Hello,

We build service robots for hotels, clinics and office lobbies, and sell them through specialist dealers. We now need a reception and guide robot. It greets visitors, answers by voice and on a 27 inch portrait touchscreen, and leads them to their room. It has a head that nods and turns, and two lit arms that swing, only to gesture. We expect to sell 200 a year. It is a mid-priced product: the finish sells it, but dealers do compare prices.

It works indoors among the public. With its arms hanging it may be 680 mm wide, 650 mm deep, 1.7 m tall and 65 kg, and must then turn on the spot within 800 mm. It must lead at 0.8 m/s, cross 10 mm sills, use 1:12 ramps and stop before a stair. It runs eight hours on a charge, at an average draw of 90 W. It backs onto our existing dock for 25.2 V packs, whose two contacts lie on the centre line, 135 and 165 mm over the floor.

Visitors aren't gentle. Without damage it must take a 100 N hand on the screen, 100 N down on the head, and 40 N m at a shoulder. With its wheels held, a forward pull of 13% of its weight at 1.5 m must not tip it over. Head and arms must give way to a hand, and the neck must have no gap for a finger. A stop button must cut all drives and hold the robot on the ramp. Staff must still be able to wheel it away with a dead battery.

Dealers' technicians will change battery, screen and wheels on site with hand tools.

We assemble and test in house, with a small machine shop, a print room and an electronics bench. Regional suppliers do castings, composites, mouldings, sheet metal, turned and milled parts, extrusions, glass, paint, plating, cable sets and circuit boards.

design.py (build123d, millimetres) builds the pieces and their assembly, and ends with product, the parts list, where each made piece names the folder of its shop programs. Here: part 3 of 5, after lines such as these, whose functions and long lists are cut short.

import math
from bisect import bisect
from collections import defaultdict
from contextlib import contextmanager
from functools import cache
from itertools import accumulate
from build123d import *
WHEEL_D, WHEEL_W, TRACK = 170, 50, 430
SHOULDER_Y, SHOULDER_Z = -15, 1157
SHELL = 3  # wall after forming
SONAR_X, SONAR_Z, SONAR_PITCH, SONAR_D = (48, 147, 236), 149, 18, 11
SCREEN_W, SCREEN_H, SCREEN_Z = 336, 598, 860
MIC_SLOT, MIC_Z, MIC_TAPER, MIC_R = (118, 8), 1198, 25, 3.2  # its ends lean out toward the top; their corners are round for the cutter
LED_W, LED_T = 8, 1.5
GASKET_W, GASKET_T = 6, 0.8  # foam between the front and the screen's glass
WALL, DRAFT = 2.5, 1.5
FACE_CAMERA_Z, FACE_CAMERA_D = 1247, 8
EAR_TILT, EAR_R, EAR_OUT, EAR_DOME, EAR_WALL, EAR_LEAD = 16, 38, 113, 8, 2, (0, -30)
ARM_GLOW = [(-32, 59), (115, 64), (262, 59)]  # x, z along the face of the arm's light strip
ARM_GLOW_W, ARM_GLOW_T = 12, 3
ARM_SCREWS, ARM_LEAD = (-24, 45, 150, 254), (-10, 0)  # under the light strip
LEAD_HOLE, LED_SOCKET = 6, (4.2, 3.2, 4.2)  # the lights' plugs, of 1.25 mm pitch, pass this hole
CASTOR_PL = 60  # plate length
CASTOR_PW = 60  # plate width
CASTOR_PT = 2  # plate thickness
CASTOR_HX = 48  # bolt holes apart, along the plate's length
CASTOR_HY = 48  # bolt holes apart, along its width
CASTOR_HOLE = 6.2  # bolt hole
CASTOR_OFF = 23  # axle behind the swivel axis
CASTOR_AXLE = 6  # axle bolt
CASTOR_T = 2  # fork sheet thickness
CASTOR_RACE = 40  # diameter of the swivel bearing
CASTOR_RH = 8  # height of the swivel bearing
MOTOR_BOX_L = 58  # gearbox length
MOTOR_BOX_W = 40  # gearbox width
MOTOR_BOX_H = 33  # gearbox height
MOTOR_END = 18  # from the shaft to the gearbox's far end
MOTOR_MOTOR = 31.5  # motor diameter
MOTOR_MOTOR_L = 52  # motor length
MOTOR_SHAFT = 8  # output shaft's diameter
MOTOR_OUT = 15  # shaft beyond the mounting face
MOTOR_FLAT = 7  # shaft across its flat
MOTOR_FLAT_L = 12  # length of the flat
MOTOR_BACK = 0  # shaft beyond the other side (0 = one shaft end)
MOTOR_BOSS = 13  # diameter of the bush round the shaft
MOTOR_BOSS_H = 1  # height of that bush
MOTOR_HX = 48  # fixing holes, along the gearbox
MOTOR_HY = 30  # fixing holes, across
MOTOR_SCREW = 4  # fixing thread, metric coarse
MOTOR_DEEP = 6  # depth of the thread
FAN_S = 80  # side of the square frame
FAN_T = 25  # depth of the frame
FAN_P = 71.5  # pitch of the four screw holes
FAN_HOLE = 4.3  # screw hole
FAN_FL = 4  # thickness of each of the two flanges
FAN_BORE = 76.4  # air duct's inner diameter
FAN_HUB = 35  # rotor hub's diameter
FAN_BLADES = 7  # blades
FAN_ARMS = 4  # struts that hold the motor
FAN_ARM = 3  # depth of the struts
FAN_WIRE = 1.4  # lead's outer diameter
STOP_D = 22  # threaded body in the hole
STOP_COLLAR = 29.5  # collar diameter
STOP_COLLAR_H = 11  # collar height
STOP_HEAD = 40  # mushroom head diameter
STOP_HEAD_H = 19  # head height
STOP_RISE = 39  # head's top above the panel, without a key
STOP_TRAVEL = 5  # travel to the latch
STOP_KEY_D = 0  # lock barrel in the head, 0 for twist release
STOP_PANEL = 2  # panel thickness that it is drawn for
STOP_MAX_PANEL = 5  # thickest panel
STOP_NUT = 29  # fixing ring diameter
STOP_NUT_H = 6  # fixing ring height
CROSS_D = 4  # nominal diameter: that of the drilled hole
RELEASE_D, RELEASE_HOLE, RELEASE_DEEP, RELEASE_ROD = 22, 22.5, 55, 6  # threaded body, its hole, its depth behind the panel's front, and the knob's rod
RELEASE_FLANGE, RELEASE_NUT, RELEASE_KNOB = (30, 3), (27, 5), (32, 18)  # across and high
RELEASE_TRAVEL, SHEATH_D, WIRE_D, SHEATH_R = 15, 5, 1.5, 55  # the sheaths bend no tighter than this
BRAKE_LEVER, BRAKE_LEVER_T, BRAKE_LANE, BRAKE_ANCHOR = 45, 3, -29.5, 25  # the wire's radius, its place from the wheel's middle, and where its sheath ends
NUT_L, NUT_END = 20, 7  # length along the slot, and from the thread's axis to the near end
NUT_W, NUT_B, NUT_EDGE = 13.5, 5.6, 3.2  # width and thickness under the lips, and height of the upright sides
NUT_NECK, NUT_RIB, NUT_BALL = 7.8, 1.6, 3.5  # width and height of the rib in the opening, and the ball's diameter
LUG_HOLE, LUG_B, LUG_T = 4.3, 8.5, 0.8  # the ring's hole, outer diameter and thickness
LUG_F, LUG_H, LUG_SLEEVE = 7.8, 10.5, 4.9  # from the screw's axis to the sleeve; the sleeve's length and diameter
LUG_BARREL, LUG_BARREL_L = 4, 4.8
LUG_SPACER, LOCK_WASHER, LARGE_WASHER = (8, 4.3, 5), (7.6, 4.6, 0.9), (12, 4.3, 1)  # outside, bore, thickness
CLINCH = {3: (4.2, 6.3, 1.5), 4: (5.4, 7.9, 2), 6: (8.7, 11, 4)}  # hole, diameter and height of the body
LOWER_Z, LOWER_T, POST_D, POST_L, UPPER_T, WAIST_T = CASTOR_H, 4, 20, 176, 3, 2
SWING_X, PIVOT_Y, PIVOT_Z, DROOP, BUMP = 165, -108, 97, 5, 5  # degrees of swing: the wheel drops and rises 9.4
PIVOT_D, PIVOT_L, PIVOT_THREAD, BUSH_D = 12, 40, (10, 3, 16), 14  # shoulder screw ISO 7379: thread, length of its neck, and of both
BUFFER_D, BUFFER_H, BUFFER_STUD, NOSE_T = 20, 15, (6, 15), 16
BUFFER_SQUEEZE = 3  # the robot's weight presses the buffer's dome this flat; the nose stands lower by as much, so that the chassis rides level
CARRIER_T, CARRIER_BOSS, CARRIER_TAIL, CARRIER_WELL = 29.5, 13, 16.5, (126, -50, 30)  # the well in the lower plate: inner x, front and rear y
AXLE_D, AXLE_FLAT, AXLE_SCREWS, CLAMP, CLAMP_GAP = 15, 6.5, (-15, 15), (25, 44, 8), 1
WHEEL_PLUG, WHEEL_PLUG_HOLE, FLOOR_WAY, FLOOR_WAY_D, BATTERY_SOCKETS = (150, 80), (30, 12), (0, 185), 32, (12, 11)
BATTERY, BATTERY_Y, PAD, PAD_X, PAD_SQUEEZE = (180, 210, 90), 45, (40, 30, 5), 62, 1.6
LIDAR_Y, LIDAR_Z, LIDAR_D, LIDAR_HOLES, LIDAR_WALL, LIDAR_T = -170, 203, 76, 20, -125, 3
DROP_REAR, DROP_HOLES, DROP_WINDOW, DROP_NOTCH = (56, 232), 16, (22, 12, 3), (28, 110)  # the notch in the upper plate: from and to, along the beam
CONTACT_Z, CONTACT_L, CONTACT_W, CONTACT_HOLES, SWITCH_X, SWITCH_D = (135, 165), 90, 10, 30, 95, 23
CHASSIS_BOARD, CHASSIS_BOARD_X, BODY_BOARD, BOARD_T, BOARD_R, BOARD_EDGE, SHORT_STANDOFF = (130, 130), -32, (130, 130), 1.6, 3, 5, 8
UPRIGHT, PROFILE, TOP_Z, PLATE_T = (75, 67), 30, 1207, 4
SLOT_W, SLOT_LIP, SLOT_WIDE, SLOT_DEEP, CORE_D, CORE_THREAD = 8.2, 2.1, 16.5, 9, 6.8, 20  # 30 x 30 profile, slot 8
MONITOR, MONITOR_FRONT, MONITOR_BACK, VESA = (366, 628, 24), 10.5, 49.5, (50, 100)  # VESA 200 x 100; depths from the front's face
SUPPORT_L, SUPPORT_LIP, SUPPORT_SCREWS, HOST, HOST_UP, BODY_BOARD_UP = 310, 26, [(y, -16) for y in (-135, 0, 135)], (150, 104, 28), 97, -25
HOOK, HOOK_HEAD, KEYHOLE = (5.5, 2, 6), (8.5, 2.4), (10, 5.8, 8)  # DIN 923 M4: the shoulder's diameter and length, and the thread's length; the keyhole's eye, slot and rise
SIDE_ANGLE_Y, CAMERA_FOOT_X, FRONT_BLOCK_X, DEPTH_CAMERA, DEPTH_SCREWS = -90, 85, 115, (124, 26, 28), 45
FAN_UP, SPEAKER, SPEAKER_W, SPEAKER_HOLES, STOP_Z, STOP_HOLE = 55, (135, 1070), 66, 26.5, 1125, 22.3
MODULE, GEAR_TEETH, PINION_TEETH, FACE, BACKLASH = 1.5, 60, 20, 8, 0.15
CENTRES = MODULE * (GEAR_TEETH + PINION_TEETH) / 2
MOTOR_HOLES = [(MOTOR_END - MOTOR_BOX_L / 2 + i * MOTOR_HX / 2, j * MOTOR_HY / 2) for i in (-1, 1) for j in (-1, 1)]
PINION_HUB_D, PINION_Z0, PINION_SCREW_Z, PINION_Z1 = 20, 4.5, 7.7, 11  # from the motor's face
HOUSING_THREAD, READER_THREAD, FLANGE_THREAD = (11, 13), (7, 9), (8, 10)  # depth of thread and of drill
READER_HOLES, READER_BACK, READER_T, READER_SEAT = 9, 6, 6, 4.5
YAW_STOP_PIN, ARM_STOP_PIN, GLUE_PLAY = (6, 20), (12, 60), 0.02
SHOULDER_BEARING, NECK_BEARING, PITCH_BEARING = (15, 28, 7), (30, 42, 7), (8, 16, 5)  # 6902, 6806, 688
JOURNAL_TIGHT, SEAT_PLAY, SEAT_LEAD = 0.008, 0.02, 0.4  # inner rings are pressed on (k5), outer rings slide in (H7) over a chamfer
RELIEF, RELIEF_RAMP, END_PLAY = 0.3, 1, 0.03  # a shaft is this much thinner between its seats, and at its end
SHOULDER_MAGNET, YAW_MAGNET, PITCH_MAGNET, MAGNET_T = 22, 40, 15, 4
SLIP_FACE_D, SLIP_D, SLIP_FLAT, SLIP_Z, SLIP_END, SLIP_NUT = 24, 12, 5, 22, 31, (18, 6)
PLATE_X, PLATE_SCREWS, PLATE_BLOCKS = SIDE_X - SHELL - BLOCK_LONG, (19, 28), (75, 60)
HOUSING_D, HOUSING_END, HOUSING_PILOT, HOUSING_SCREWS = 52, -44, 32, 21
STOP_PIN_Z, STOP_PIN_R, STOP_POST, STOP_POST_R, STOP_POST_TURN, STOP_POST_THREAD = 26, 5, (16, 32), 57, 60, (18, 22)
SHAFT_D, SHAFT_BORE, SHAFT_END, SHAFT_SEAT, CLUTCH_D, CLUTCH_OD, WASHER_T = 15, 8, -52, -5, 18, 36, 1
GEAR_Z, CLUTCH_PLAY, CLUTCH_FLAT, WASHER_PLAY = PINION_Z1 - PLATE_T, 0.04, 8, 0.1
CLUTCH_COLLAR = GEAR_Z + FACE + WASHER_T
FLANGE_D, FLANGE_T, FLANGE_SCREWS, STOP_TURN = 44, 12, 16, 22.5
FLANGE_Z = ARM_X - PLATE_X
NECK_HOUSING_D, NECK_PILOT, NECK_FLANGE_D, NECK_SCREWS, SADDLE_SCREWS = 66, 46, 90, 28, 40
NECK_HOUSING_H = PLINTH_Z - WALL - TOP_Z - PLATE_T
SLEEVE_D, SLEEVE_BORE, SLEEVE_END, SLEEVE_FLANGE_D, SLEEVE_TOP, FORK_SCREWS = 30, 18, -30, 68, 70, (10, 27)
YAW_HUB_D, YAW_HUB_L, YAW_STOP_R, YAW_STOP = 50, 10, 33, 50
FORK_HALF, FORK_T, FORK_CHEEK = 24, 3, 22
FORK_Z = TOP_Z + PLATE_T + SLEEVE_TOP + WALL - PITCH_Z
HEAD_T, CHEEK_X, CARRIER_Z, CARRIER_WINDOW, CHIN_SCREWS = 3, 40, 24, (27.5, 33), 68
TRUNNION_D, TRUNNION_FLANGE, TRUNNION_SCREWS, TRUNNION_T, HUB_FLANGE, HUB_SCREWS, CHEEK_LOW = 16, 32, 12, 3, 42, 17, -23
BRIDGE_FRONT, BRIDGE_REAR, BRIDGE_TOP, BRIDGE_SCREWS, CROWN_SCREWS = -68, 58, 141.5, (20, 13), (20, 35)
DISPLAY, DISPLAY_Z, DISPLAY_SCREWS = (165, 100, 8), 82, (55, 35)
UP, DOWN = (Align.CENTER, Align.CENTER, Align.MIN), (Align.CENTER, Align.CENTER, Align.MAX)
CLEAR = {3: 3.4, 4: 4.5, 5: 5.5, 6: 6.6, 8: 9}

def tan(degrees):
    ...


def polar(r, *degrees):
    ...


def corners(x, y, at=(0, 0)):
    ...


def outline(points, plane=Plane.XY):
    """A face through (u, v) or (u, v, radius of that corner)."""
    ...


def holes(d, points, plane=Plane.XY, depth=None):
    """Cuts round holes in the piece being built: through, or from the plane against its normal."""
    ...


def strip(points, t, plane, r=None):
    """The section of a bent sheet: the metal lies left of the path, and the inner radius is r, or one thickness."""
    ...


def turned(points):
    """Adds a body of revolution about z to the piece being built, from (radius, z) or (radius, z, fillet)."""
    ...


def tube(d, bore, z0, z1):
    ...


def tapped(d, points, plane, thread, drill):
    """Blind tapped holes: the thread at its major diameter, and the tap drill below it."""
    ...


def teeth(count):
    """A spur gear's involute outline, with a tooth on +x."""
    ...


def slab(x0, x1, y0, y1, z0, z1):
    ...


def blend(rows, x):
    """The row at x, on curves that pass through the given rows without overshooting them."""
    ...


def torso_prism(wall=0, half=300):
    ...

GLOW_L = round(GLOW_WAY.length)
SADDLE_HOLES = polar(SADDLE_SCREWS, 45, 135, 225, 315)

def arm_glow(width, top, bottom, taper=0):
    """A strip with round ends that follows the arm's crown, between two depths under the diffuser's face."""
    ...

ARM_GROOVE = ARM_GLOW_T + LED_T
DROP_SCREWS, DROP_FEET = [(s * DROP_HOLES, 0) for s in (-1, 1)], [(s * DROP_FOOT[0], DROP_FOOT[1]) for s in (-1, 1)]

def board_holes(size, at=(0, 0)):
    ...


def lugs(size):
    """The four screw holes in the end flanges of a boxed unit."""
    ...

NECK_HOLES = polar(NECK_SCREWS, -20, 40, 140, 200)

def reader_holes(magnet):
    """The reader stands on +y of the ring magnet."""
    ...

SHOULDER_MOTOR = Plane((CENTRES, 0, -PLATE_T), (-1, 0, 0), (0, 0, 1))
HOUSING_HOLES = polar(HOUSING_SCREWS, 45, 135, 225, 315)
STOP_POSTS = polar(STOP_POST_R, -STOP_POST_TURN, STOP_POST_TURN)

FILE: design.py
def make_shoulder_plate():
    top, (down, out) = SHOULDER_Z - TOP_Z, PLATE_BLOCKS
    with BuildPart() as plate:
        extrude(strip([(CENTRES + 45, 0), (top, 0), (top, -PLATE_SCREWS[0] - 12)], PLATE_T, Plane.XZ), amount=out + 10, both=True)
        half = [(top - 1, PLATE_SCREWS[1] + 10), (top + 25, PLATE_SCREWS[1] + 10, 10), (12, out + 9, 10), (down + 10, out + 9, 8), (CENTRES + 44, 24, 8)]
        extrude(outline(half + [(p[0], -p[1], *p[2:]) for p in half[::-1]]), amount=50, both=True, mode=Mode.INTERSECT)
        holes(HOUSING_PILOT + 0.3, [(0, 0)])
        holes(14, [(0, 0)], SHOULDER_MOTOR)
        holes(CLEAR[4], MOTOR_HOLES, SHOULDER_MOTOR)
        holes(CLEAR[4], HOUSING_HOLES + [(down, s * out) for s in (-1, 1)])
        holes(CLEAR[8], STOP_POSTS)
        holes(4, [(s * PLATE_SCREWS[1], -PLATE_SCREWS[0]) for s in (-1, 1)], Plane.YZ)
    return plate.part


def make_stop_post():
    """The shaft's stop pin meets it just beyond the arm's range."""
    with BuildPart() as post:
        Cylinder(STOP_POST[0] / 2, STOP_POST[1], align=UP)
        tapped(8, [(0, 0)], Plane((0, 0, 0), (1, 0, 0), (0, 0, -1)), *STOP_POST_THREAD)
    return post.part


def housing_profile():
    """radius, z: up the outside, back down the bore. Seats for two 6902 bearings."""
    r, seat, end = HOUSING_D / 2, (SHOULDER_BEARING[1] + SEAT_PLAY) / 2, HOUSING_END
    width, pilot_r = SHOULDER_BEARING[2], HOUSING_PILOT / 2
    return ([(r - 0.5, end), (r, end + 0.5), (r, -PLATE_T - 0.5), (r - 0.5, -PLATE_T), (pilot_r, -PLATE_T), (pilot_r, -1.4), (pilot_r - 0.4, -1)],
            [(seat + 0.4, -1), (seat, -1.4), (seat, SHAFT_SEAT - width), (seat - 2, SHAFT_SEAT - width), (seat - 2, end + width), (seat, end + width), (seat, end + 0.4), (seat + 0.4, end)])


def make_shoulder_housing():
    with BuildPart() as housing:
        turned(sum(housing_profile(), []))
        tapped(4, HOUSING_HOLES, Plane.XY.offset(-PLATE_T), *HOUSING_THREAD)
        tapped(3, reader_holes(SHOULDER_MAGNET), Plane((0, 0, HOUSING_END), (1, 0, 0), (0, 0, -1)), *READER_THREAD)
    return housing.part


def relief(d, z0, z1):
    """radius, z of the thinner length between two bearing seats."""
    seat, r = (d + JOURNAL_TIGHT) / 2, (d - RELIEF) / 2
    return [(seat, z0), (r, z0 + RELIEF_RAMP), (r, z1 - RELIEF_RAMP), (seat, z1)]


def journal_end(d, end, groove):
    """radius, z from a shaft's end, over which the bearings slide, to the circlip's groove, where the first seat begins."""
    r = (d - END_PLAY) / 2
    return [(r - 0.5, end), (r, end + 0.5), (r, groove[1]), ((d + JOURNAL_TIGHT) / 2, groove[2])]


SHAFT_RELIEF = relief(SHAFT_D, HOUSING_END + SHOULDER_BEARING[2], SHAFT_SEAT - SHOULDER_BEARING[2])
SHAFT_GROOVE = (14.3, HOUSING_END - 1.1, HOUSING_END)  # DIN 471, 15 x 1
STOP_PIN_DEPTH = CLUTCH_OD / 2 - STOP_PIN_R + 1.5
CLUTCH_THREAD = (SHAFT_SEAT, GEAR_Z - 0.5)  # M18 x 1
FLANGE_HOLES = polar(FLANGE_SCREWS, *(STOP_TURN + 45 * k for k in range(8)))


def shaft_profile():
    """radius, z along the outside, without the relief and the circlip's groove."""
    r, seat, collar = (SHAFT_D + JOURNAL_TIGHT) / 2, (CLUTCH_D - CLUTCH_PLAY) / 2, CLUTCH_COLLAR
    under, flange = FLANGE_Z - FLANGE_T, FLANGE_D / 2
    return [*journal_end(SHAFT_D, SHAFT_END, SHAFT_GROOVE), (r, SHAFT_SEAT), (seat - 0.6, SHAFT_SEAT), (seat, SHAFT_SEAT + 0.6), (seat, collar), (CLUTCH_OD / 2, collar),
            (CLUTCH_OD / 2, under), (flange - 0.5, under), (flange, under + 0.5), (flange, FLANGE_Z - 0.5), (flange - 0.5, FLANGE_Z)]


def make_shoulder_shaft():
    groove, z0, z1 = SHAFT_GROOVE
    with BuildPart() as shaft:
        turned([(SHAFT_BORE / 2, SHAFT_END), *shaft_profile(), (SHAFT_BORE / 2, FLANGE_Z)])
        revolve(outline(SHAFT_RELIEF, Plane.XZ), Axis.Z, mode=Mode.SUBTRACT)
        with BuildSketch(Plane.XY.offset(z0)):
            Circle(SHAFT_D)
            Circle(groove / 2, mode=Mode.SUBTRACT)
        extrude(amount=z1 - z0, mode=Mode.SUBTRACT)
        add(slab(CLUTCH_FLAT, CLUTCH_D, -CLUTCH_D, CLUTCH_D, SHAFT_SEAT, CLUTCH_COLLAR), mode=Mode.SUBTRACT)  # the flat drives both washers, so that only the gear slips
        tapped(4, FLANGE_HOLES, Plane.XY.offset(FLANGE_Z), *FLANGE_THREAD)
        holes(ARM_STOP_PIN[0] + GLUE_PLAY, [(0, STOP_PIN_Z)], Plane.YZ.offset(CLUTCH_OD / 2), STOP_PIN_DEPTH)
        with Locations(Location((CLUTCH_OD / 2 - STOP_PIN_DEPTH, 0, STOP_PIN_Z), (0, -90, 0))):  # the drill's point opens into the bore, and lets the air out
            Cone(ARM_STOP_PIN[0] / 2 - 0.1, 0, 0.3 * ARM_STOP_PIN[0], align=UP, mode=Mode.SUBTRACT)
    return shaft.part


def neck_housing_profile():
    """radius, z: up the outside, back down the bore. Seats for two 6806 bearings."""
    r, seat, top, width = NECK_HOUSING_D / 2, (NECK_BEARING[1] + SEAT_PLAY) / 2, NECK_HOUSING_H, NECK_BEARING[2]
    pilot_r, flange = NECK_PILOT / 2, NECK_FLANGE_D / 2
    return ([(pilot_r - 0.4, -2), (pilot_r, -1.6), (pilot_r, 0), (r - 0.5, 0), (r, 0.5), (r, top - 3.5), (flange, top - 3.5), (flange, top - 0.5), (flange - 0.5, top)],
            [(seat + 0.4, top), (seat, top - 0.4), (seat, top - width), (seat - 2, top - width), (seat - 2, width), (seat, width), (seat, -1.6), (seat + 0.4, -2)])


def make_neck_housing():
    with BuildPart() as housing:
        turned(sum(neck_housing_profile(), []))
        tapped(4, [(x, -y) for x, y in NECK_HOLES], Plane((0, 0, 0), (1, 0, 0), (0, 0, -1)), *HOUSING_THREAD)
        holes(3, SADDLE_HOLES)
    return housing.part


SLEEVE_GROOVE = (28.6, -1.6, 0)  # DIN 471, 30 x 1.5
SLEEVE_RELIEF = relief(SLEEVE_D, NECK_BEARING[2], NECK_HOUSING_H - NECK_BEARING[2])
YAW_GEAR_Z = -PINION_Z1 - FACE
YAW_PIN_Z = YAW_GEAR_Z - YAW_HUB_L / 2


def sleeve_profile():
    r, top, flange = (SLEEVE_D + JOURNAL_TIGHT) / 2, NECK_HOUSING_H, SLEEVE_FLANGE_D / 2
    return [*journal_end(SLEEVE_D, SLEEVE_END, SLEEVE_GROOVE), (r, top), (r + 2, top), (r + 2, top + 1), (flange - 0.5, top + 1), (flange, top + 1.5),
            (flange, SLEEVE_TOP - 0.5), (flange - 0.5, SLEEVE_TOP)]


def make_neck_sleeve():
    groove, z0, z1 = SLEEVE_GROOVE
    with BuildPart() as sleeve:
        turned([(SLEEVE_BORE / 2, SLEEVE_END), *sleeve_profile(), (SLEEVE_BORE / 2, SLEEVE_TOP)])
        revolve(outline(SLEEVE_RELIEF, Plane.XZ), Axis.Z, mode=Mode.SUBTRACT)
        with BuildSketch(Plane.XY.offset(z0)):
            Circle(SLEEVE_D)
            Circle(groove / 2, mode=Mode.SUBTRACT)
        extrude(amount=z1 - z0, mode=Mode.SUBTRACT)
        holes(4, corners(*FORK_SCREWS))
        holes(CROSS_D, [(0, YAW_PIN_Z)], Plane.YZ)
    return sleeve.part


def yaw_hub():
    return [(YAW_HUB_D / 2 - 0.5, -YAW_HUB_L), (YAW_HUB_D / 2, 0.5 - YAW_HUB_L), (YAW_HUB_D / 2, 0)]


def make_yaw_gear():
    with BuildPart() as gear:
        extrude(teeth(GEAR_TEETH), amount=FACE, dir=(0, 0, 1))
        turned([(0, 0), (0, -YAW_HUB_L), *yaw_hub()])
        holes(SLEEVE_D, [(0, 0)])
        holes(CROSS_D, [(0, -YAW_HUB_L / 2)], Plane.YZ)
        holes(YAW_STOP_PIN[0] + GLUE_PLAY, [(0, -YAW_STOP_R)])
    return gear.part


# ======================================================================== pitch joint and head frame
PITCH_MOTOR = Plane((FORK_HALF - FORK_T, 0, 0), (0, 0, -1), (1, 0, 0))
PITCH_READER = Plane((-FORK_HALF, 0, 0), (0, 1, 0), (-1, 0, 0))
PITCH_SEAT = PITCH_BEARING[1] + SEAT_PLAY
TRUNNION_HOLES, HUB_HOLES = polar(TRUNNION_SCREWS, 90, 210, 330), polar(HUB_SCREWS, 30, 150, 270)


def make_neck_fork():
    wide = FORK_SCREWS[1] + 7
    with BuildPart() as fork:
        extrude(strip([(-FORK_HALF, 14), (-FORK_HALF, FORK_Z), (FORK_HALF, FORK_Z), (FORK_HALF, 43)], FORK_T, Plane.XZ), amount=wide, both=True)
        half = [(wide + 1, FORK_Z - 1), (wide + 1, FORK_Z + 14), (FORK_CHEEK, FORK_Z + 27), (FORK_CHEEK, 42, 5)]
        extrude(outline(half + [(-p[0], *p[1:]) for p in half[::-1]], Plane.YZ), amount=50, both=True, mode=Mode.INTERSECT)
        holes(CLEAR[4], corners(*FORK_SCREWS))
        holes(SLEEVE_BORE + 4, [(0, 0)], Plane.XY.offset(FORK_Z + FORK_T), FORK_T)  # the cut edge stays clear of the cables
        holes(14, [(0, 0)], PITCH_MOTOR.offset(FORK_T), FORK_T)
        add(slab(FORK_HALF - FORK_T, FORK_HALF, 0, wide, -4.5, 4.5), mode=Mode.SUBTRACT)  # the motor's shaft slides in from behind
        holes(CLEAR[4], MOTOR_HOLES, PITCH_MOTOR.offset(FORK_T), FORK_T)
        with Locations(PITCH_READER):  # the bearing slides in and floats: the motor's shaft locates the head along the axis
            CounterSinkHole(PITCH_SEAT / 2, PITCH_SEAT / 2 + SEAT_LEAD, FORK_T, counter_sink_angle=90)
        holes(3, reader_holes(PITCH_MAGNET), PITCH_READER, FORK_T)
    return fork.part


def trunnion_flange(d=TRUNNION_D, flange_d=TRUNNION_FLANGE):
    """radius, z of the flange that lies on the carrier's cheek; z runs along the pitch axis."""
    r, flange, end = d / 2, flange_d / 2, CHEEK_X + TRUNNION_T
    return [(r, CHEEK_X), (flange, CHEEK_X), (flange, end - 0.4), (flange - 0.4, end)]


def hub_profile():
    face = FORK_HALF - FORK_T + PINION_Z1
    return [(SLIP_FACE_D / 2 - 0.4, face), (SLIP_FACE_D / 2, face + 0.4), *trunnion_flange(SLIP_FACE_D, HUB_FLANGE)]


def pivot_profile():
    journal, inner = (PITCH_BEARING[0] + JOURNAL_TIGHT) / 2, FORK_HALF + 1 - PITCH_BEARING[2]
    return [(journal - 0.4, inner), (journal, inner + 0.4), (journal, FORK_HALF + 1), (5, FORK_HALF + 1), (5, FORK_HALF + 6),
            (TRUNNION_D / 2 - 0.5, FORK_HALF + 6), (TRUNNION_D / 2, FORK_HALF + 6.5), *trunnion_flange()]


def make_pitch_hub():
    """The driven piece of the pitch clutch."""
    with BuildPart() as hub:
        turned([(0, hub_profile()[0][1]), *hub_profile(), (0, CHEEK_X + TRUNNION_T)])
        holes(SLIP_D, [(0, 0)])
        holes(CLEAR[3], HUB_HOLES)
    return hub.part


def make_pitch_pivot():
    with BuildPart() as pivot:
        turned([(0, pivot_profile()[0][1]), *pivot_profile(), (0, CHEEK_X + TRUNNION_T)])
        holes(CLEAR[3], TRUNNION_HOLES)
    return pivot.part


BRIDGE_FEET = [(s * BRIDGE_SCREWS[0], y) for s in (-1, 1) for y in (BRIDGE_FRONT - BRIDGE_SCREWS[1], BRIDGE_REAR + BRIDGE_SCREWS[1])]


def make_head_carrier():
    top, cheek, root, reach = CARRIER_Z + HEAD_T, CARRIER_WINDOW[1] + 5, CHEEK_X - 2 * HEAD_T - 1, CHIN_SCREWS + 7
    with BuildPart() as carrier:
        extrude(strip([(CHEEK_X, CHEEK_LOW - 1), (CHEEK_X, top), (-CHEEK_X, top), (-CHEEK_X, CHEEK_LOW - 1)], HEAD_T, Plane.XZ), amount=cheek, both=True)
        extrude(outline([(-cheek - 1, top + 1), (-cheek - 1, 18), (-13, CHEEK_LOW, 12), (13, CHEEK_LOW, 12), (cheek + 1, 18), (cheek + 1, top + 1)], Plane.YZ), amount=50, both=True, mode=Mode.INTERSECT)
        for s in (-1, 1):  # the arms that carry chin and bridge
            half = [(root, cheek), (root, cheek + 5), (reach, CHIN_SCREWS - 9, 6), (reach, reach, 6), (30, 89, 6)]
            extrude(outline([(x, s * y, *r) for x, y, *r in half + [(-p[0], *p[1:]) for p in half[::-1]]], Plane.XY.offset(CARRIER_Z)), amount=HEAD_T)
        with BuildSketch(Plane.XY.offset(CARRIER_Z)):  # the window's edges are the hard stops
            RectangleRounded(2 * CARRIER_WINDOW[0], 2 * CARRIER_WINDOW[1], 3)
        extrude(amount=HEAD_T, mode=Mode.SUBTRACT)
        holes(3.2, corners(CHIN_SCREWS, CHIN_SCREWS))
        holes(3, BRIDGE_FEET)
        for s, d, points in ((-1, TRUNNION_D, TRUNNION_HOLES), (1, SLIP_FACE_D, HUB_HOLES)):
            outside = Plane((s * CHEEK_X, 0, 0), (0, s, 0), (s, 0, 0))
            holes(d + 0.2, [(0, 0)], outside, HEAD_T)
            holes(3, points, outside, HEAD_T)
    return carrier.part


def make_head_bridge():
    foot, top, toe = CARRIER_Z + HEAD_T, BRIDGE_TOP - HEAD_T, BRIDGE_SCREWS[1] + 7
    front, rear, half = BRIDGE_FRONT + HEAD_T, BRIDGE_REAR - HEAD_T, BRIDGE_SCREWS[0] + 9
    with BuildPart() as bridge:
        extrude(strip([(BRIDGE_FRONT - toe, foot), (front, foot), (front, top), (rear, top), (rear, foot), (BRIDGE_REAR + toe, foot)], HEAD_T, Plane.YZ), amount=half, both=True)
        x, z = DISPLAY_SCREWS[0] + 7, DISPLAY_SCREWS[1] + 7
        extrude(outline([(u, v, 5) for u, v in ((-x, DISPLAY_Z - z), (x, DISPLAY_Z - z), (x, DISPLAY_Z + z), (-x, DISPLAY_Z + z))], Plane.XZ.offset(-front)), amount=HEAD_T)
        holes(CLEAR[3], BRIDGE_FEET)
        holes(3, corners(*CROWN_SCREWS))
        holes(CLEAR[3], corners(*DISPLAY_SCREWS, (0, DISPLAY_Z)), Plane.XZ)
        holes(36, [(0, DISPLAY_Z)], Plane.XZ)  # for the display's plug, and a finger
    return bridge.part


# ======================================================================== bought parts, to their catalogue sizes
BUTTON_HEADS = {3: (5.7, 1.65, 2), 4: (7.6, 2.2, 2.5), 5: (9.5, 2.75, 3), 6: (10.5, 3.3, 4), 8: (14, 4.4, 5)}  # ISO 7380: across, high, key
PAN_HEADS = {2.9: (5.5, 2.4), 5.5: (10.8, 3.9)}


def hexagon(across, z0, z1, mode=Mode.ADD):
    extrude(outline(polar(across / math.sqrt(3), *range(30, 390, 60)), Plane.XY.offset(z0)), amount=z1 - z0, mode=mode)


def make_screw(d, length):
    across, high, key = BUTTON_HEADS[d]
    with BuildPart() as screw:
        turned([(0, -length), (0.4 * d, -length), (d / 2, 0.1 * d - length), (d / 2, 0), (across / 2, 0), (across / 2, 0.4 * high, 0.4 * high), (0.4 * d, high), (0, high)])
        hexagon(key, 0.35 * high, high, Mode.SUBTRACT)
    return screw.part


def make_tapping_screw(d, length):
    across, high = PAN_HEADS[d]
    with BuildPart() as screw:
        turned([(0, -length), (0.1 * d, -length), (d / 2, 0.8 * d - length), (d / 2, 0), (across / 2, 0), (across / 2, high, 0.5 * high), (0, high)])
        with Locations((0, 0, high)):
            Box(0.9 * d, 0.2 * d, high, mode=Mode.SUBTRACT)
            Box(0.2 * d, 0.9 * d, high, mode=Mode.SUBTRACT)
    return screw.part


def make_set_screw(d, length):
    with BuildPart() as screw:
        turned([(0, -length), (0.3 * d, -length), (d / 2, 0.2 * d - length), (d / 2, 0), (0, 0)])
        hexagon(d / 2, -0.4 * length, 0, Mode.SUBTRACT)
    return screw.part


def make_lock_nut(d, across, hexagon_h, high):
    with BuildPart() as nut:
        hexagon(across, 0, hexagon_h)
        turned([(0, hexagon_h), (0.47 * across, hexagon_h), (0.47 * across, high, 0.1 * across), (0, high)])
        holes(d, [(0, 0)])
    return nut.part


def make_thin_nut(d, across, high):
    with BuildPart() as nut:
        hexagon(across, 0, high)
        holes(d, [(0, 0)])
    return nut.part


def make_pivot_screw(shoulder):
    """The shoulder stands on z = 0, the thread points to -z."""
    (d, neck, length), r, top = PIVOT_THREAD, PIVOT_D / 2 - 0.015, shoulder + 8
    with BuildPart() as screw:
        turned([(0, -length), (d / 2 - 0.9, -length), (d / 2, 0.9 - length), (d / 2, -neck), (0.4 * d, -neck), (0.4 * d, 0), (r - 0.4, 0), (r, 0.4),
                (r, shoulder), (9, shoulder), (9, top, 0.7), (0, top)])
        hexagon(6, top - 4.9, top, Mode.SUBTRACT)
    return screw.part


def make_hook_screw():
    """The shoulder stands on z = 0, the thread points to -z."""
    (d, shoulder, length), (head, high) = HOOK, HOOK_HEAD
    with BuildPart() as screw:
        turned([(0, -length), (1.6, -length), (2, 0.4 - length), (2, 0), (d / 2, 0), (d / 2, shoulder), (head / 2, shoulder), (head / 2, shoulder + high, 0.8), (0, shoulder + high)])
        with Locations((0, 0, shoulder + high)):
            Box(head, 1, high, mode=Mode.SUBTRACT)
    return screw.part


def make_buffer():
    """Pressed to its fitted height. Its steel plate lies on z = 0 and its stud points to -z."""
    (d, length), r = BUFFER_STUD, BUFFER_D / 2
    with BuildPart() as buffer:
        with BuildSketch(Plane.XZ):
            with BuildLine():
                Polyline((0, BUFFER_H), (0, -length), (d / 2, -length), (d / 2, 0), (r, 0), (r, BUFFER_H - r))
                RadiusArc((r, BUFFER_H - r), (0, BUFFER_H), -r)
            make_face()
        revolve(axis=Axis.Z)
        split(bisect_by=Plane.XY.offset(BUFFER_H - BUFFER_SQUEEZE), keep=Keep.BOTTOM)
    return buffer.part


def make_clinch_nut(d):
    hole, body, high = CLINCH[d]
    with BuildPart() as nut:
        turned([(d / 2, -0.9), (hole / 2, -0.9), (hole / 2, 0), (body / 2, 0), (body / 2, high), (d / 2, high)])
    return nut.part


def make_standoff(d, length, across, stud, depth):
    with BuildPart() as standoff:
        hexagon(across, 0, length)
        Cylinder(d / 2, stud, align=DOWN)
        holes(d, [(0, 0)], Plane.XY.offset(length), depth)
    return standoff.part


def make_ring(d, bore, z0, z1):
    """Bearing rings, ring magnets, inserts, standoffs and rubber stops."""
    with BuildPart() as ring:
        tube(d, bore, z0, z1)
    return ring.part


def make_round(d, length):
    """Dowel pins and disc magnets."""
    with BuildPart() as piece:
        Cylinder(d / 2, length, align=UP)
        chamfer(piece.edges().filter_by(GeomType.CIRCLE), min(0.06 * d, 0.06 * length))
    return piece.part


def make_circlip(groove, width, lug, t):
    with BuildPart() as clip:
        with BuildSketch():
            with Locations((0, width / 5)):
                Circle(groove / 2 + 0.8 * width)
            with Locations(*polar(groove / 2 + lug / 2 - 0.2, -72, -108)):
                Circle(lug / 2)
                Circle(lug / 5, mode=Mode.SUBTRACT)
            Circle(groove / 2, mode=Mode.SUBTRACT)
            Rectangle(groove / 9, groove, align=(Align.CENTER, Align.MAX), mode=Mode.SUBTRACT)
        extrude(amount=t)
    return clip.part


def make_slot_nut():
    """Its shoulders lie under the lips, on z = 0; the sprung ball presses on the slot's floor and keeps it where it is set."""
    half = [(NUT_NECK / 2, NUT_RIB), (NUT_NECK / 2, 0), (NUT_W / 2, 0), (NUT_W / 2, -NUT_EDGE), (NUT_W / 2 - NUT_B + NUT_EDGE, -NUT_B)]
    with BuildPart() as nut:
        extrude(outline(half + [(-y, z) for y, z in half[::-1]], Plane.YZ.offset(-NUT_END)), amount=NUT_L, dir=(1, 0, 0))
        with Locations((NUT_L - NUT_END - NUT_BALL, 0, SLOT_LIP - SLOT_DEEP + NUT_BALL / 2)):
            Sphere(NUT_BALL / 2)
        holes(5, [(0, 0)])
    return nut.part


def make_lock_washer():
    d, bore, t = LOCK_WASHER
    with BuildPart() as washer:
        tube(d, bore, 0, t)
        with Locations(Location((d / 2, 0, t / 2), (30, 0, 0))):  # the slanting split
            Box(d / 2, 0.3, 4 * t, mode=Mode.SUBTRACT)
    return washer.part


def make_lug():
    """The ring lies on z = 0; the wire leaves along x."""
    with BuildPart() as lug:
        with BuildSketch():
            Circle(LUG_B / 2)
            Rectangle(LUG_F - 0.2, 0.85 * LUG_BARREL, align=(Align.MIN, Align.CENTER))
            Circle(LUG_HOLE / 2, mode=Mode.SUBTRACT)
        extrude(amount=LUG_T)
        with BuildSketch(Plane.YZ.offset(LUG_F - LUG_T)):
            with Locations((0, LUG_BARREL / 2)):
                Circle(LUG_BARREL / 2)
                Circle(LUG_BARREL / 2 - LUG_T, mode=Mode.SUBTRACT)
        extrude(amount=LUG_BARREL_L)
    return lug.part


def make_lug_sleeve():
    with BuildPart() as sleeve:
        with BuildSketch(Plane.YZ.offset(LUG_F)):
            with Locations((0, LUG_BARREL / 2)):
                Circle(LUG_SLEEVE / 2)
                Circle(LUG_BARREL / 2 + 0.03, mode=Mode.SUBTRACT)
        extrude(amount=LUG_H)
    return sleeve.part


def make_bush():
    with BuildPart() as bush:
        turned([(PIVOT_D / 2, 1), (PIVOT_D / 2, -14), (BUSH_D / 2 - 0.3, -14), (BUSH_D / 2 + 0.02, -13.2), (BUSH_D / 2 + 0.02, 0), (10, 0), (10, 1)])  # sold oversize, for an H7 bore
    return bush.part


def make_grommet(hole, bore, panel):
    r, lip = hole / 2, bore / 2 + 1.75 * (hole - bore) / 2
    with BuildPart() as grommet:
        turned([(bore / 2, -2, 1), (lip, -2, 1), (lip, 0), (r, 0), (r, panel), (lip, panel), (lip, panel + 2, 1), (bore / 2, panel + 2, 1)])
    return grommet.part


DISC_H, CLUTCH_NUT_H = 1.2, 4.5


def make_disc_spring(d, bore, t, high):
    """DIN 2093, pressed to its fitted height; it bears on a narrow land at each rim."""
    with BuildPart() as spring:
        turned([(bore / 2, 0), (bore / 2 + 1, 0), (d / 2, high - t), (d / 2, high), (d / 2 - 1, high), (bore / 2, t)])
    return spring.part


def make_clutch_nut():
    with BuildPart() as nut:
        tube(26, CLUTCH_D - CLUTCH_PLAY, 0, CLUTCH_NUT_H)
        with PolarLocations(13, 4):
            Box(4, 4, 20, mode=Mode.SUBTRACT)
    return nut.part


AXLE_IN = TRACK / 2 - SWING_X  # from the wheel's middle to the carrier's


def make_hub_stator():
    """Fixed axle with the wound stator and its Hall board; z runs outward along the axle, y up."""
    shoulder = CARRIER_T / 2 - AXLE_IN
    with BuildPart() as stator:
        turned([(3.5, shoulder - CARRIER_T - 2), (AXLE_D / 2 - 0.02, shoulder - CARRIER_T - 2), (AXLE_D / 2 - 0.02, shoulder), (11, shoulder), (11, -15), (42, -15), (42, -13.4),
                (16, -13.4), (16, -3), (40, -3), (40, -11), (45, -11), (45, 11), (40, 11), (40, 3), (16, 3), (16, 12), (AXLE_D / 2, 12), (AXLE_D / 2, 21), (3.5, 21)])
        with PolarLocations(52, 27):
            Box(16, 8.5, 22)
        add(slab(-10, 10, -10, -AXLE_FLAT, -AXLE_IN - CLAMP[0] / 2 - 0.2, -AXLE_IN + CLAMP[0] / 2 + 0.2), mode=Mode.SUBTRACT)
        reach, low, high = BRAKE_ANCHOR, BRAKE_LEVER - 5, BRAKE_LEVER + 5  # the anchor of the release cable's sheath has a lug on each side, for left and right
        extrude(outline([(-13, -13, 12), (13, -13, 12), (reach, low), (reach, high), (-reach, high), (-reach, low)], Plane.XY.offset(shoulder + 1)), amount=2, dir=(0, 0, 1))
        for s in (-1, 1):
            add(slab(s * (reach - 1) - 1, s * (reach - 1) + 1, low, high, shoulder + 1, BRAKE_LANE + 3.5))
        holes(WIRE_D + 0.5, [(BRAKE_LEVER, BRAKE_LANE)], Plane.YZ)
        holes(7, [(0, 0)])
    return stator.part


def make_brake_lever():
    """Turned either way on the axle's collar, it lifts the brake's armature by ramps and push rods; their springs bring it back."""
    with BuildPart() as lever:
        with BuildSketch(Plane.XY.offset(BRAKE_LANE)):
            Circle(15)
            with Locations((0, BRAKE_LEVER / 2)):
                SlotCenterToCenter(BRAKE_LEVER, 9, rotation=90)
        extrude(amount=BRAKE_LEVER_T / 2, both=True)
        holes(22.1, [(0, 0)])
        holes(4, [(0, BRAKE_LEVER)])  # for the wire's nipple
    return lever.part


def make_hub_brake():
    """Coil, springs and armature on the stator; without current they clamp a disc that turns with the outer cover."""
    with BuildPart() as brake:
        turned([(20, 3), (38, 3), (38, 12), (36, 12), (36, 12.5), (38, 12.5), (38, 17.5), (20, 17.5)])
    return brake.part


def make_hub_rotor():
    """Drum with its magnets, and the two end covers that hold the bearings."""
    half = WHEEL_W / 2
    with BuildPart() as rotor:
        turned([(11.05, 2 - half), (22, 2 - half), (26, 4 - half), (66, 4 - half), (66, -half + 1), (70, -half + 1), (70, half - 1), (66, half - 1), (66, half - 4), (26, half - 4), (22, half - 1),
                (0, half - 1), (0, 21.5), (AXLE_D / 2 + 0.05, 21.5), (AXLE_D / 2 + 0.05, 12.5), (19, 12.5), (19, 18), (61, 18), (61, -18), (19, -18), (19, -16), (11.05, -16)])
    return rotor.part


def make_tyre():
    r, half = WHEEL_D / 2, WHEEL_W / 2
    with BuildPart() as tyre:
        tread = [p for z in (-10, 0, 10) for p in ((r, z - 1), (r - 2, z - 1), (r - 2, z + 1), (r, z + 1))]
        turned([(70, -half), (r, -half, 8), *tread, (r, half, 8), (70, half)])
    return tyre.part


def make_reader():
    """Its screws stand on y = 0, its sensing face looks to -y."""
    with BuildPart() as reader:
        add(slab(-13, 13, -READER_BACK, 4, 0, READER_T))
        holes(CLEAR[3], [(s * READER_HOLES, 0) for s in (-1, 1)])
        holes(6.2, [(s * READER_HOLES, 0) for s in (-1, 1)], Plane.XY.offset(READER_T), READER_T - READER_SEAT)
    return reader.part


def sockets(plane, places, size=(12, 6)):
    """Sunk sockets for keyed plugs."""
    extrude([plane * Pos(*p) * Face.make_rect(*size) for p in places], amount=-5, mode=Mode.SUBTRACT)


def boxed_socket(size, k, row):
    return 2 * k * size[0] / 7, row * (size[1] / 2 - 9)


def make_boxed(size):
    """A finned electronic unit with two end flanges, and a row of sockets on each side of its fins."""
    length, width, high = size
    with BuildPart() as unit:
        Box(length, width, high, align=UP)
        Box(length + 22, width, 2, align=UP)
        with Locations((0, 0, high)), GridLocations(8, 0, int(length / 8) - 1, 1):
            Box(5, width - 36, 6, align=DOWN, mode=Mode.SUBTRACT)
        holes(CLEAR[4], lugs(size))
        sockets(Plane.XY.offset(high), [boxed_socket(size, k, row) for k in (-1, 0, 1) for row in (-1, 1)], (16, 8))
    return unit.part


def make_wheel_connector():
    """Snapped into the lower plate, whose upper face is z = 0; the motor's plug goes in from below."""
    length, width = (size - 0.2 for size in WHEEL_PLUG_HOLE)
    with BuildPart() as connector:
        with BuildSketch(Plane.XY.offset(-14)):
            RectangleRounded(length, width, 1)
        extrude(amount=28)
        Box(length + 4, width + 4, 1.5, align=UP)
        for s in (-1, 1):  # spring tabs that catch under the plate
            extrude(outline([(s * (length / 2 - 1), -LOWER_T - 0.15), (s * (length / 2 + 0.6), -LOWER_T - 0.15), (s * (length / 2 - 1), -14)], Plane.XZ), amount=2, both=True)
            sockets(Plane((0, 0, 14 * s), (1, 0, 0), (0, 0, s)), [(0, 0)], (length - 4, width - 3))
    return connector.part


def make_host():
    length, width, high = HOST
    with BuildPart() as host:
        Box(length, width, BOARD_T, align=UP)
        Box(76, 60, high - 8, align=UP)
        with Locations((0, 0, high - 8)), GridLocations(6, 0, 12, 1):
            Box(4, 60, 13, align=DOWN, mode=Mode.SUBTRACT)
        with GridLocations(24, width - 16, 5, 2):  # sockets, facing up from the board
            Box(16, 10, 12, align=UP)
        holes(3.2, board_holes(HOST))
    return host.part


def make_battery():
    with BuildPart() as battery:
        Box(*BATTERY, align=UP)
        fillet(battery.edges(), 5)
        sockets(Plane((0, BATTERY[1] / 2, BATTERY_SOCKETS[1]), (1, 0, 0), (0, 1, 0)), [(s * BATTERY_SOCKETS[0], 0) for s in (-1, 1)], (16, 8))  # XT60 and charging port, below the plate
    return battery.part


def make_lidar():
    with BuildPart() as lidar:
        turned([(0, 0), (LIDAR_D / 2, 0, 2), (LIDAR_D / 2, 19), (LIDAR_D / 2 - 3, 20), (LIDAR_D / 2 - 4, 41, 4), (0, 41)])
        holes(3, corners(LIDAR_HOLES, LIDAR_HOLES), Plane((0, 0, 0), (1, 0, 0), (0, 0, -1)), 6)
        holes(9, [(-12, 31), (12, 31)], Plane.XZ.offset(36), 7)
        sockets(Plane((0, LIDAR_D / 2, 7), (1, 0, 0), (0, 1, 0)), [(0, 0)])
    return lidar.part


def make_band_sensor(eyes):
    """Two transducers, or the dock receiver's lens, in a holder on a small board; z = 0 is the band's outside."""
    with BuildPart() as sonar:
        Box(15, 38, 9.6, align=DOWN)  # the holder's crowned face is bonded to the wall
        with Locations((0, 0, -SHELL - 0.05 - 120)):
            Cylinder(120, 40, rotation=(90, 0, 0), mode=Mode.INTERSECT)
        with Locations(*[(*e, -0.6) for e in eyes]):
            Cylinder(SONAR_D / 2 - 0.05, 9, align=DOWN)
        with Locations((0, 0, -9.6)):
            Box(22, 40, BOARD_T, align=DOWN)
            Box(10, 12, 7, align=DOWN)
    return sonar.part

def make_drop_sensor():
    with BuildPart() as sensor:
        Box(24, 14, 13, align=UP)
        Box(2 * DROP_HOLES + 8, 8, 2, align=UP)
        holes(CLEAR[3], DROP_SCREWS)
        holes(7, [(-5, 0), (5, 0)], Plane((0, 0, 0), (1, 0, 0), (0, 0, -1)), 2)
        sockets(Plane.XY.offset(13), [(0, 0)])
    return sensor.part


def make_main_switch():
    with BuildPart() as switch:
        turned([(0, -17), (SWITCH_D / 2 - 1, -17), (SWITCH_D / 2 - 0.1, -3), (SWITCH_D / 2 - 0.1, 0), (13, 0), (12.5, 2.2), (9.6, 2.2), (9.6, 0), (0, 0)])
        for s in (-1, 1):  # spring tabs that catch behind the panel
            extrude(outline([(s * 10, -SHELL - 0.15), (s * (SWITCH_D / 2 + 0.5), -SHELL - 0.15), (s * 10, -13)], Plane.YZ), amount=2, both=True)
        add(Solid.make_cylinder(9.4, 5).split(Plane((0, 0, 3), z_dir=(0, tan(10), 1)), Keep.BOTTOM))
        with Locations((0, 0, -17)), GridLocations(0, 7, 1, 2):
            Box(6.3, 0.8, 8, align=DOWN)
    return switch.part


def make_release_body():
    """z = 0 is the panel's front. The yoke for both wires, the quarter-turn lock and the switch lie inside."""
    (flange, high), r = RELEASE_FLANGE, RELEASE_D / 2
    with BuildPart() as body:
        turned([(0, -RELEASE_DEEP), (r - 1, -RELEASE_DEEP), (r - 1, -16), (r, -15), (r, 0), (flange / 2, 0), (flange / 2, high, 1), (0, high)])
        holes(RELEASE_ROD + 0.1, [(0, 0)], Plane.XY.offset(high), 2 * RELEASE_TRAVEL + high)
        holes(WIRE_D + 0.5, RELEASE_WIRES, Plane.XY.offset(-2 * RELEASE_TRAVEL), RELEASE_DEEP)
    return body.part


RELEASE_WIRES = [(s * (SHEATH_D / 2 + 0.5), 0) for s in (1, -1)]


def make_release_knob():
    (d, high), seat, r = RELEASE_KNOB, RELEASE_FLANGE[1], RELEASE_ROD / 2
    with BuildPart() as knob:
        turned([(0, -2 * RELEASE_TRAVEL), (r, -2 * RELEASE_TRAVEL), (r, seat), (7, seat), (7, seat + high - 8, 3), (d / 2, seat + high - 8, 2), (d / 2, seat + high, 4), (0, seat + high)])
    return knob.part


def make_monitor():
    """Open-frame monitor; z = 0 is the VESA face."""
    width, high, thick = MONITOR
    face = MONITOR_BACK - MONITOR_FRONT - 2
    with BuildPart() as monitor:
        add(slab(-width / 2, width / 2, -high / 2, high / 2, face + 2 - thick, face))
        add(slab(-110, 110, -200, 200, 6, face))
        with Locations(*corners(*VESA)):
            Cylinder(8, 6, align=UP)
        holes(4, corners(*VESA), Plane((0, 0, 0), (1, 0, 0), (0, 0, -1)), 9)
        sockets(Plane((0, 0, 6), (1, 0, 0), (0, 0, -1)), [(0, -180), (60, 180)], (16, 8))
    return monitor.part


def make_touch_glass():
    with BuildPart() as glass:
        with BuildSketch():
            RectangleRounded(*MONITOR[:2], 3)
        extrude(amount=-2)
    return glass.part


def make_screen_gasket():
    with BuildPart() as gasket:
        with BuildSketch():
            RectangleRounded(SCREEN_W + 2 + 2 * GASKET_W, SCREEN_H + 2 + 2 * GASKET_W, 4 + GASKET_W)
            RectangleRounded(SCREEN_W + 2, SCREEN_H + 2, 4, mode=Mode.SUBTRACT)
        extrude(amount=GASKET_T)
    return gasket.part


def make_depth_camera():
    width, high, deep = DEPTH_CAMERA
    with BuildPart() as camera:
        with BuildSketch():
            SlotOverall(width, high)
        extrude(amount=deep)
        holes(9, [(-34, 0), (-4, 0), (14, 0), (34, 0)], Plane.XY.offset(deep), 2)
        holes(3, [(s * DEPTH_SCREWS, 0) for s in (-1, 1)], Plane((0, 0, 0), (1, 0, 0), (0, 0, -1)), 6)
    return camera.part


def make_face_camera():
    with BuildPart() as camera:
        Cylinder(FACE_CAMERA_D / 2 - 0.1, WALL + 0.2, align=DOWN)
        with Locations((0, 0, -WALL - 0.1)):
            Box(32, 8, 3, align=DOWN)
    return camera.part


def make_microphones():
    """A bar of four microphones whose foam gasket lies behind the slot."""
    with BuildPart() as bar:
        add(slab(-66, 66, -125, -100, -8, 8))
        add(Pos(0, 0, -MIC_Z) * torso_prism(SHELL + 0.1), mode=Mode.INTERSECT)
    return bar.part


def make_display():
    with BuildPart() as display:
        Box(*DISPLAY, align=UP)
        holes(3, corners(*DISPLAY_SCREWS), Plane((0, 0, 0), (1, 0, 0), (0, 0, -1)), 5.5)
    return display.part


def make_speaker():
    """Its gasket lies on z = 0 and its magnet at -z."""
    with BuildPart() as speaker:
        with BuildSketch():
            RectangleRounded(SPEAKER_W, SPEAKER_W, 7)
        extrude(amount=-3)
        turned([(0, -3), (30, -3), (19, -22), (22.5, -22), (22.5, -36), (0, -36)])
        revolve(outline([(0, 0), (28, 0), (9, -12), (0, -8)], Plane.XZ), Axis.Z, mode=Mode.SUBTRACT)
        with Locations((-5, -25, -19), (5, -25, -19)):  # tags
            Box(2.8, 14, 0.6)
        holes(3.6, corners(SPEAKER_HOLES, SPEAKER_HOLES))
    return speaker.part


def led_socket(at, z):
    """On the back of a light."""
    with Locations((*at, z)):
        Box(*LED_SOCKET, align=DOWN)


ARM_LED_Z = blend(ARM_GLOW, ARM_LEAD[0])[1] - ARM_GROOVE + 1


def make_side_led():
    with BuildPart() as led:
        Box(GLOW_L, LED_W, LED_T, align=DOWN)
        led_socket((0, 0), -LED_T)
    return led.part


def make_arm_led():
    with BuildPart() as led:
        add(arm_glow(LED_W, ARM_GLOW_T, ARM_GROOVE))
        led_socket(ARM_LEAD, ARM_LED_Z)
    return led.part


def make_ear_led():
    with BuildPart() as led:
        tube(2 * EAR_R - 7, 2 * EAR_R - 22, -3.2, -2)
        led_socket(EAR_LEAD, -3.2)
    return led.part


# ======================================================================== bought units, as their data sheets give them
def make_castor_plate():
    with BuildPart() as plate:
        with Locations((0, 0, -CASTOR_PT / 2)):
            Box(CASTOR_PL, CASTOR_PW, CASTOR_PT)
        fillet(plate.edges().filter_by(Axis.Z), 2.5 * CASTOR_PT)
        with GridLocations(CASTOR_HX, CASTOR_HY, 2, 2):
            Hole(CASTOR_HOLE / 2)
        with Locations((0, 0, -CASTOR_PT)):  # upper ball race
            Cone(0.36 * CASTOR_RACE, 0.46 * CASTOR_RACE, 0.45 * CASTOR_RH, rotation=(180, 0, 0), align=(Align.CENTER, Align.CENTER, Align.MIN))
        floor = CASTOR_PT + CASTOR_RH + CASTOR_T
        with Locations((0, 0, -floor / 2 - 0.2)):  # king pin, riveted under the fork
            Cylinder(CASTOR_AXLE / 2 + 1, floor + 0.4 - CASTOR_PT)
        with Locations((0, 0, -floor - 0.2)):
            Cone(0.8 * CASTOR_AXLE + 1, 0.6 * CASTOR_AXLE, 0.3 * CASTOR_AXLE, rotation=(180, 0, 0), align=(Align.CENTER, Align.CENTER, Align.MIN))
        Cylinder(0.8 * CASTOR_AXLE, CASTOR_PT, mode=Mode.SUBTRACT)  # the pin's head lies sunk in the plate
    return plate.part


def make_castor_fork(d, high, hub):
    top, axle = -CASTOR_PT - CASTOR_RH, d / 2 - high
    with BuildPart() as fork:
        with BuildSketch(Plane.YZ):  # bent sheet: a crown and two legs
            with Locations((0, top - high)):
                RectangleRounded(hub + 2 * CASTOR_T, 2 * high, 2.5 * CASTOR_T)
                RectangleRounded(hub, 2 * high - 2 * CASTOR_T, 1.5 * CASTOR_T, mode=Mode.SUBTRACT)
        extrude(amount=2 * d, both=True)
        with BuildSketch(Plane.XZ):  # outline from the side
            with Locations((-CASTOR_OFF, axle)):
                Circle(1.3 * CASTOR_AXLE)
            with Locations((0, top - CASTOR_RH / 2)):
                Rectangle(CASTOR_RACE, CASTOR_RH)
            make_hull()
        extrude(amount=d, both=True, mode=Mode.INTERSECT)
        with Locations((0, 0, top)):  # lower ball race
            Cone(CASTOR_RACE / 2, 0.46 * CASTOR_RACE, 0.5 * CASTOR_RH, align=(Align.CENTER, Align.CENTER, Align.MIN))
        with Locations((0, 0, top)):
            Cylinder(CASTOR_AXLE / 2 + 1.1, 3 * CASTOR_RH, mode=Mode.SUBTRACT)
        with Locations(Location((-CASTOR_OFF, 0, axle), (90, 0, 0))):
            Cylinder(CASTOR_AXLE / 2, hub + 2 * CASTOR_T + 1.6 * CASTOR_AXLE)
        for side in (-1, 1):  # bolt head and nut
            with BuildSketch(Plane((-CASTOR_OFF, side * (hub / 2 + CASTOR_T), axle), (1, 0, 0), (0, side, 0))):
                RegularPolygon(0.8 * CASTOR_AXLE, 6, major_radius=False)
            extrude(amount=0.65 * CASTOR_AXLE)
    return fork.part


def make_castor_wheel(d, high, hub, width):
    with BuildPart() as wheel:
        with Locations(Location((-CASTOR_OFF, 0, d / 2 - high), (90, 0, 0))):
            Cylinder(d / 2, width)
        fillet(wheel.edges().filter_by(GeomType.CIRCLE), 0.16 * width)
        for side in (-1, 1):
            with Locations(Location((-CASTOR_OFF, side * width / 2, d / 2 - high), (90, 0, 0))):
                Cylinder(0.38 * d, 0.06 * width, mode=Mode.SUBTRACT)  # the rim lies in from the tread
                Cylinder(0.33 * d, 0.6 * width, mode=Mode.SUBTRACT)
        with Locations(Location((-CASTOR_OFF, 0, d / 2 - high), (90, 0, 0))):
            Cylinder(0.9 * CASTOR_AXLE + 2, hub - 0.4)
            Cylinder(CASTOR_AXLE / 2 + 0.1, 2 * hub, mode=Mode.SUBTRACT)
    return wheel.part


def make_motor_gearbox():
    mid = MOTOR_END - MOTOR_BOX_L / 2
    with BuildPart() as gearbox:
        with Locations((mid, 0, -MOTOR_BOX_H / 2)):
            Box(MOTOR_BOX_L, MOTOR_BOX_W, MOTOR_BOX_H)
        fillet(gearbox.edges().filter_by(Axis.Z), 3)
        with BuildSketch(Plane.XY.offset(-2)):
            with Locations((mid, 0)):
                RectangleRounded(MOTOR_BOX_L, MOTOR_BOX_W, 3)
                RectangleRounded(MOTOR_BOX_L - 0.8, MOTOR_BOX_W - 0.8, 2.6, mode=Mode.SUBTRACT)
        extrude(amount=-0.4, mode=Mode.SUBTRACT)  # the joint under the cover plate
        with Locations((0, 0, MOTOR_BOSS_H / 2)):
            Cylinder(MOTOR_BOSS / 2, MOTOR_BOSS_H)
        with Locations((0, 0, -MOTOR_BOX_H / 2)):
            Cylinder(MOTOR_SHAFT / 2 + 0.05, 2 * MOTOR_BOX_H, mode=Mode.SUBTRACT)
        with Locations(*[(mid + x * MOTOR_HX / 2, y * MOTOR_HY / 2, -MOTOR_DEEP / 2) for x in (-1, 1) for y in (-1, 1)]):
            Cylinder(MOTOR_SCREW / 2, MOTOR_DEEP, mode=Mode.SUBTRACT)
    return gearbox.part


def make_motor_motor():
    back = MOTOR_END - MOTOR_BOX_L - MOTOR_MOTOR_L
    with BuildPart() as motor:
        with Locations(Location((back + MOTOR_MOTOR_L / 2, 0, -MOTOR_BOX_H / 2), (0, 90, 0))):
            Cylinder(MOTOR_MOTOR / 2, MOTOR_MOTOR_L)
        fillet(motor.faces().sort_by(Axis.X)[0].edges(), 1.5)
        with Locations(Location((back - 1.2, 0, -MOTOR_BOX_H / 2), (0, 90, 0))):
            Cylinder(MOTOR_MOTOR * 0.2, 2.4)  # the rear bearing
    return motor.part


def make_motor_tags():
    back = MOTOR_END - MOTOR_BOX_L - MOTOR_MOTOR_L
    with BuildPart() as tags:
        with Locations((back - 4, MOTOR_MOTOR * 0.33, -MOTOR_BOX_H / 2), (back - 4, -MOTOR_MOTOR * 0.33, -MOTOR_BOX_H / 2)):
            Box(8, 0.5, 2.8)
            Cylinder(0.6, 3, rotation=(90, 0, 0), mode=Mode.SUBTRACT)
    return tags.part


def make_motor_shaft():
    with BuildPart() as shaft:
        with Locations((0, 0, (MOTOR_OUT - MOTOR_BOX_H - MOTOR_BACK) / 2)):
            Cylinder(MOTOR_SHAFT / 2, MOTOR_OUT + MOTOR_BOX_H + MOTOR_BACK)
        chamfer(shaft.edges().filter_by(GeomType.CIRCLE), 0.4)
        with Locations((MOTOR_FLAT, 0, MOTOR_OUT - MOTOR_FLAT_L / 2)):
            Box(MOTOR_SHAFT, MOTOR_SHAFT, MOTOR_FLAT_L, mode=Mode.SUBTRACT)
        if MOTOR_BACK:
            with Locations((MOTOR_FLAT, 0, MOTOR_FLAT_L / 2 - MOTOR_BOX_H - MOTOR_BACK)):
                Box(MOTOR_SHAFT, MOTOR_SHAFT, MOTOR_FLAT_L, mode=Mode.SUBTRACT)
    return shaft.part


def make_fan_frame():
    with BuildPart() as frame:
        with BuildSketch(Plane.XY, Plane.XY.offset(FAN_T - FAN_FL)):
            RectangleRounded(FAN_S, FAN_S, (FAN_S - FAN_P) * 0.42)
        extrude(amount=FAN_FL)
        with Locations((0, 0, FAN_T / 2)):
            Cylinder(FAN_S / 2 - 0.2, FAN_T)
            Cylinder(FAN_BORE / 2, FAN_T, mode=Mode.SUBTRACT)
        with Locations((0, 0, FAN_ARM / 2)):
            Cylinder(FAN_HUB / 2, FAN_ARM)  # motor's base, with the circuit board inside
        reach = (FAN_BORE + 1 - FAN_HUB) / 2 + 1
        for k in range(FAN_ARMS):
            with Locations(Location((0, 0, 0), (0, 0, 360 / FAN_ARMS * k - 90)) * Location((FAN_HUB / 2 - 1 + reach / 2, 0, FAN_ARM / 2))):
                Box(reach, 2 * FAN_WIRE + 1.4, FAN_ARM)
        with Locations(*[(x, y, FAN_T / 2) for x in (-FAN_P / 2, FAN_P / 2) for y in (-FAN_P / 2, FAN_P / 2)]):
            Cylinder(FAN_HOLE / 2, FAN_T, mode=Mode.SUBTRACT)
        with Locations((0, -FAN_HUB / 2 + 1 - FAN_S / 2, FAN_WIRE / 2)):
            Box(2 * FAN_WIRE + 0.1, FAN_S, FAN_WIRE + 0.1, mode=Mode.SUBTRACT)  # the leads' channel, out through the flange
    return frame.part


def make_fan_rotor():
    low, high = FAN_ARM + 0.4, FAN_T - 0.5
    tall, tip = high - low - 0.8, FAN_BORE / 2 - 0.012 * FAN_S - 0.1
    with BuildPart() as blade:
        for r, lean in ((FAN_HUB / 2 - 0.6, 48), (tip + 2, 28)):
            c, s = math.cos(math.radians(lean)), math.sin(math.radians(lean))
            half = tall / s / 2 * 0.94
            with BuildSketch(Plane((r, 0, (low + high) / 2), (0, c, s), (1, 0, 0))):
                with BuildLine():
                    ThreePointArc((-half, 0), (0, half * 0.14 + 0.5 + FAN_S / 150), (half, 0))
                    ThreePointArc((half, 0), (0, half * 0.14), (-half, 0))
                make_face()
        loft()
        with Locations((0, 0, (low + high) / 2)):
            Cylinder(tip, high - low, mode=Mode.INTERSECT)
    with BuildPart() as rotor:
        with Locations((0, 0, (low + high) / 2)):
            Cylinder(FAN_HUB / 2, high - low)
        fillet(rotor.edges().group_by(Axis.Z)[-1], FAN_HUB * 0.04)
        for k in range(FAN_BLADES):
            add(blade.part.rotate(Axis.Z, 360 / FAN_BLADES * k))
    return rotor.part


def make_fan_leads():
    start, end = -FAN_HUB / 2 + 0.9, -FAN_S / 2 - 12
    with BuildPart() as leads:
        with Locations(*[Location((x, (start + end) / 2, FAN_WIRE / 2), (90, 0, 0)) for x in (-FAN_WIRE / 2, FAN_WIRE / 2)]):
            Cylinder(FAN_WIRE / 2 - 0.02, start - end)
    return leads.part


def make_stop_body():
    with BuildPart() as body:
        Cylinder(STOP_COLLAR / 2, STOP_COLLAR_H, align=(Align.CENTER, Align.CENTER, Align.MIN))
        fillet(body.edges().group_by(Axis.Z)[-1], 1.2)
        Cylinder(STOP_D / 2, STOP_MAX_PANEL + STOP_NUT_H + 2, rotation=(180, 0, 0), align=(Align.CENTER, Align.CENTER, Align.MIN))
        with Locations((0, 0, STOP_COLLAR_H)):
            Cylinder(0.41 * STOP_D + 0.15, 2 * STOP_TRAVEL + 2, mode=Mode.SUBTRACT)  # the head's stem slides here
    return body.part


def make_stop_head():
    with BuildPart() as head:
        with Locations((0, 0, STOP_RISE - STOP_HEAD_H / 2)):
            Cylinder(STOP_HEAD / 2, STOP_HEAD_H)
        fillet(head.edges().group_by(Axis.Z)[-1], 0.5 * STOP_HEAD_H)
        fillet(head.edges().group_by(Axis.Z)[0], 1.5)
        with Locations((0, 0, STOP_COLLAR_H - 0.8)):
            Cylinder(0.41 * STOP_D, STOP_RISE - STOP_COLLAR_H - 2, align=(Align.CENTER, Align.CENTER, Align.MIN))
        if STOP_KEY_D:
            with Locations((0, 0, STOP_RISE - 1)):
                Cylinder(STOP_KEY_D / 2, 5, align=(Align.CENTER, Align.CENTER, Align.MIN))
            with Locations((0, 0, STOP_RISE + 4)):
                Box(2, 0.55 * STOP_KEY_D, 6, mode=Mode.SUBTRACT)  # keyway
        else:
            with BuildSketch(Plane.XY.offset(STOP_RISE)):  # arrows that show the way to turn
                for a in (0, 120, 240):
                    SlotArc(CenterArc((0, 0), 0.19 * STOP_HEAD, a, 60), 0.035 * STOP_HEAD)
                    with Locations(Location((0.19 * STOP_HEAD * math.cos(math.radians(a)), 0.19 * STOP_HEAD * math.sin(math.radians(a)), 0), (0, 0, a + 30))):
                        RegularPolygon(0.07 * STOP_HEAD, 3)
            extrude(amount=-0.7, mode=Mode.SUBTRACT)
    return head.part


def make_stop_nut():
    with BuildPart() as nut:
        with Locations((0, 0, -STOP_PANEL - STOP_NUT_H / 2)):
            Cylinder(STOP_NUT / 2, STOP_NUT_H)
            with PolarLocations(STOP_NUT / 2, 12):
                Cylinder(0.05 * STOP_NUT, STOP_NUT_H, mode=Mode.SUBTRACT)
            Cylinder(STOP_D / 2, STOP_NUT_H, mode=Mode.SUBTRACT)
    return nut.part
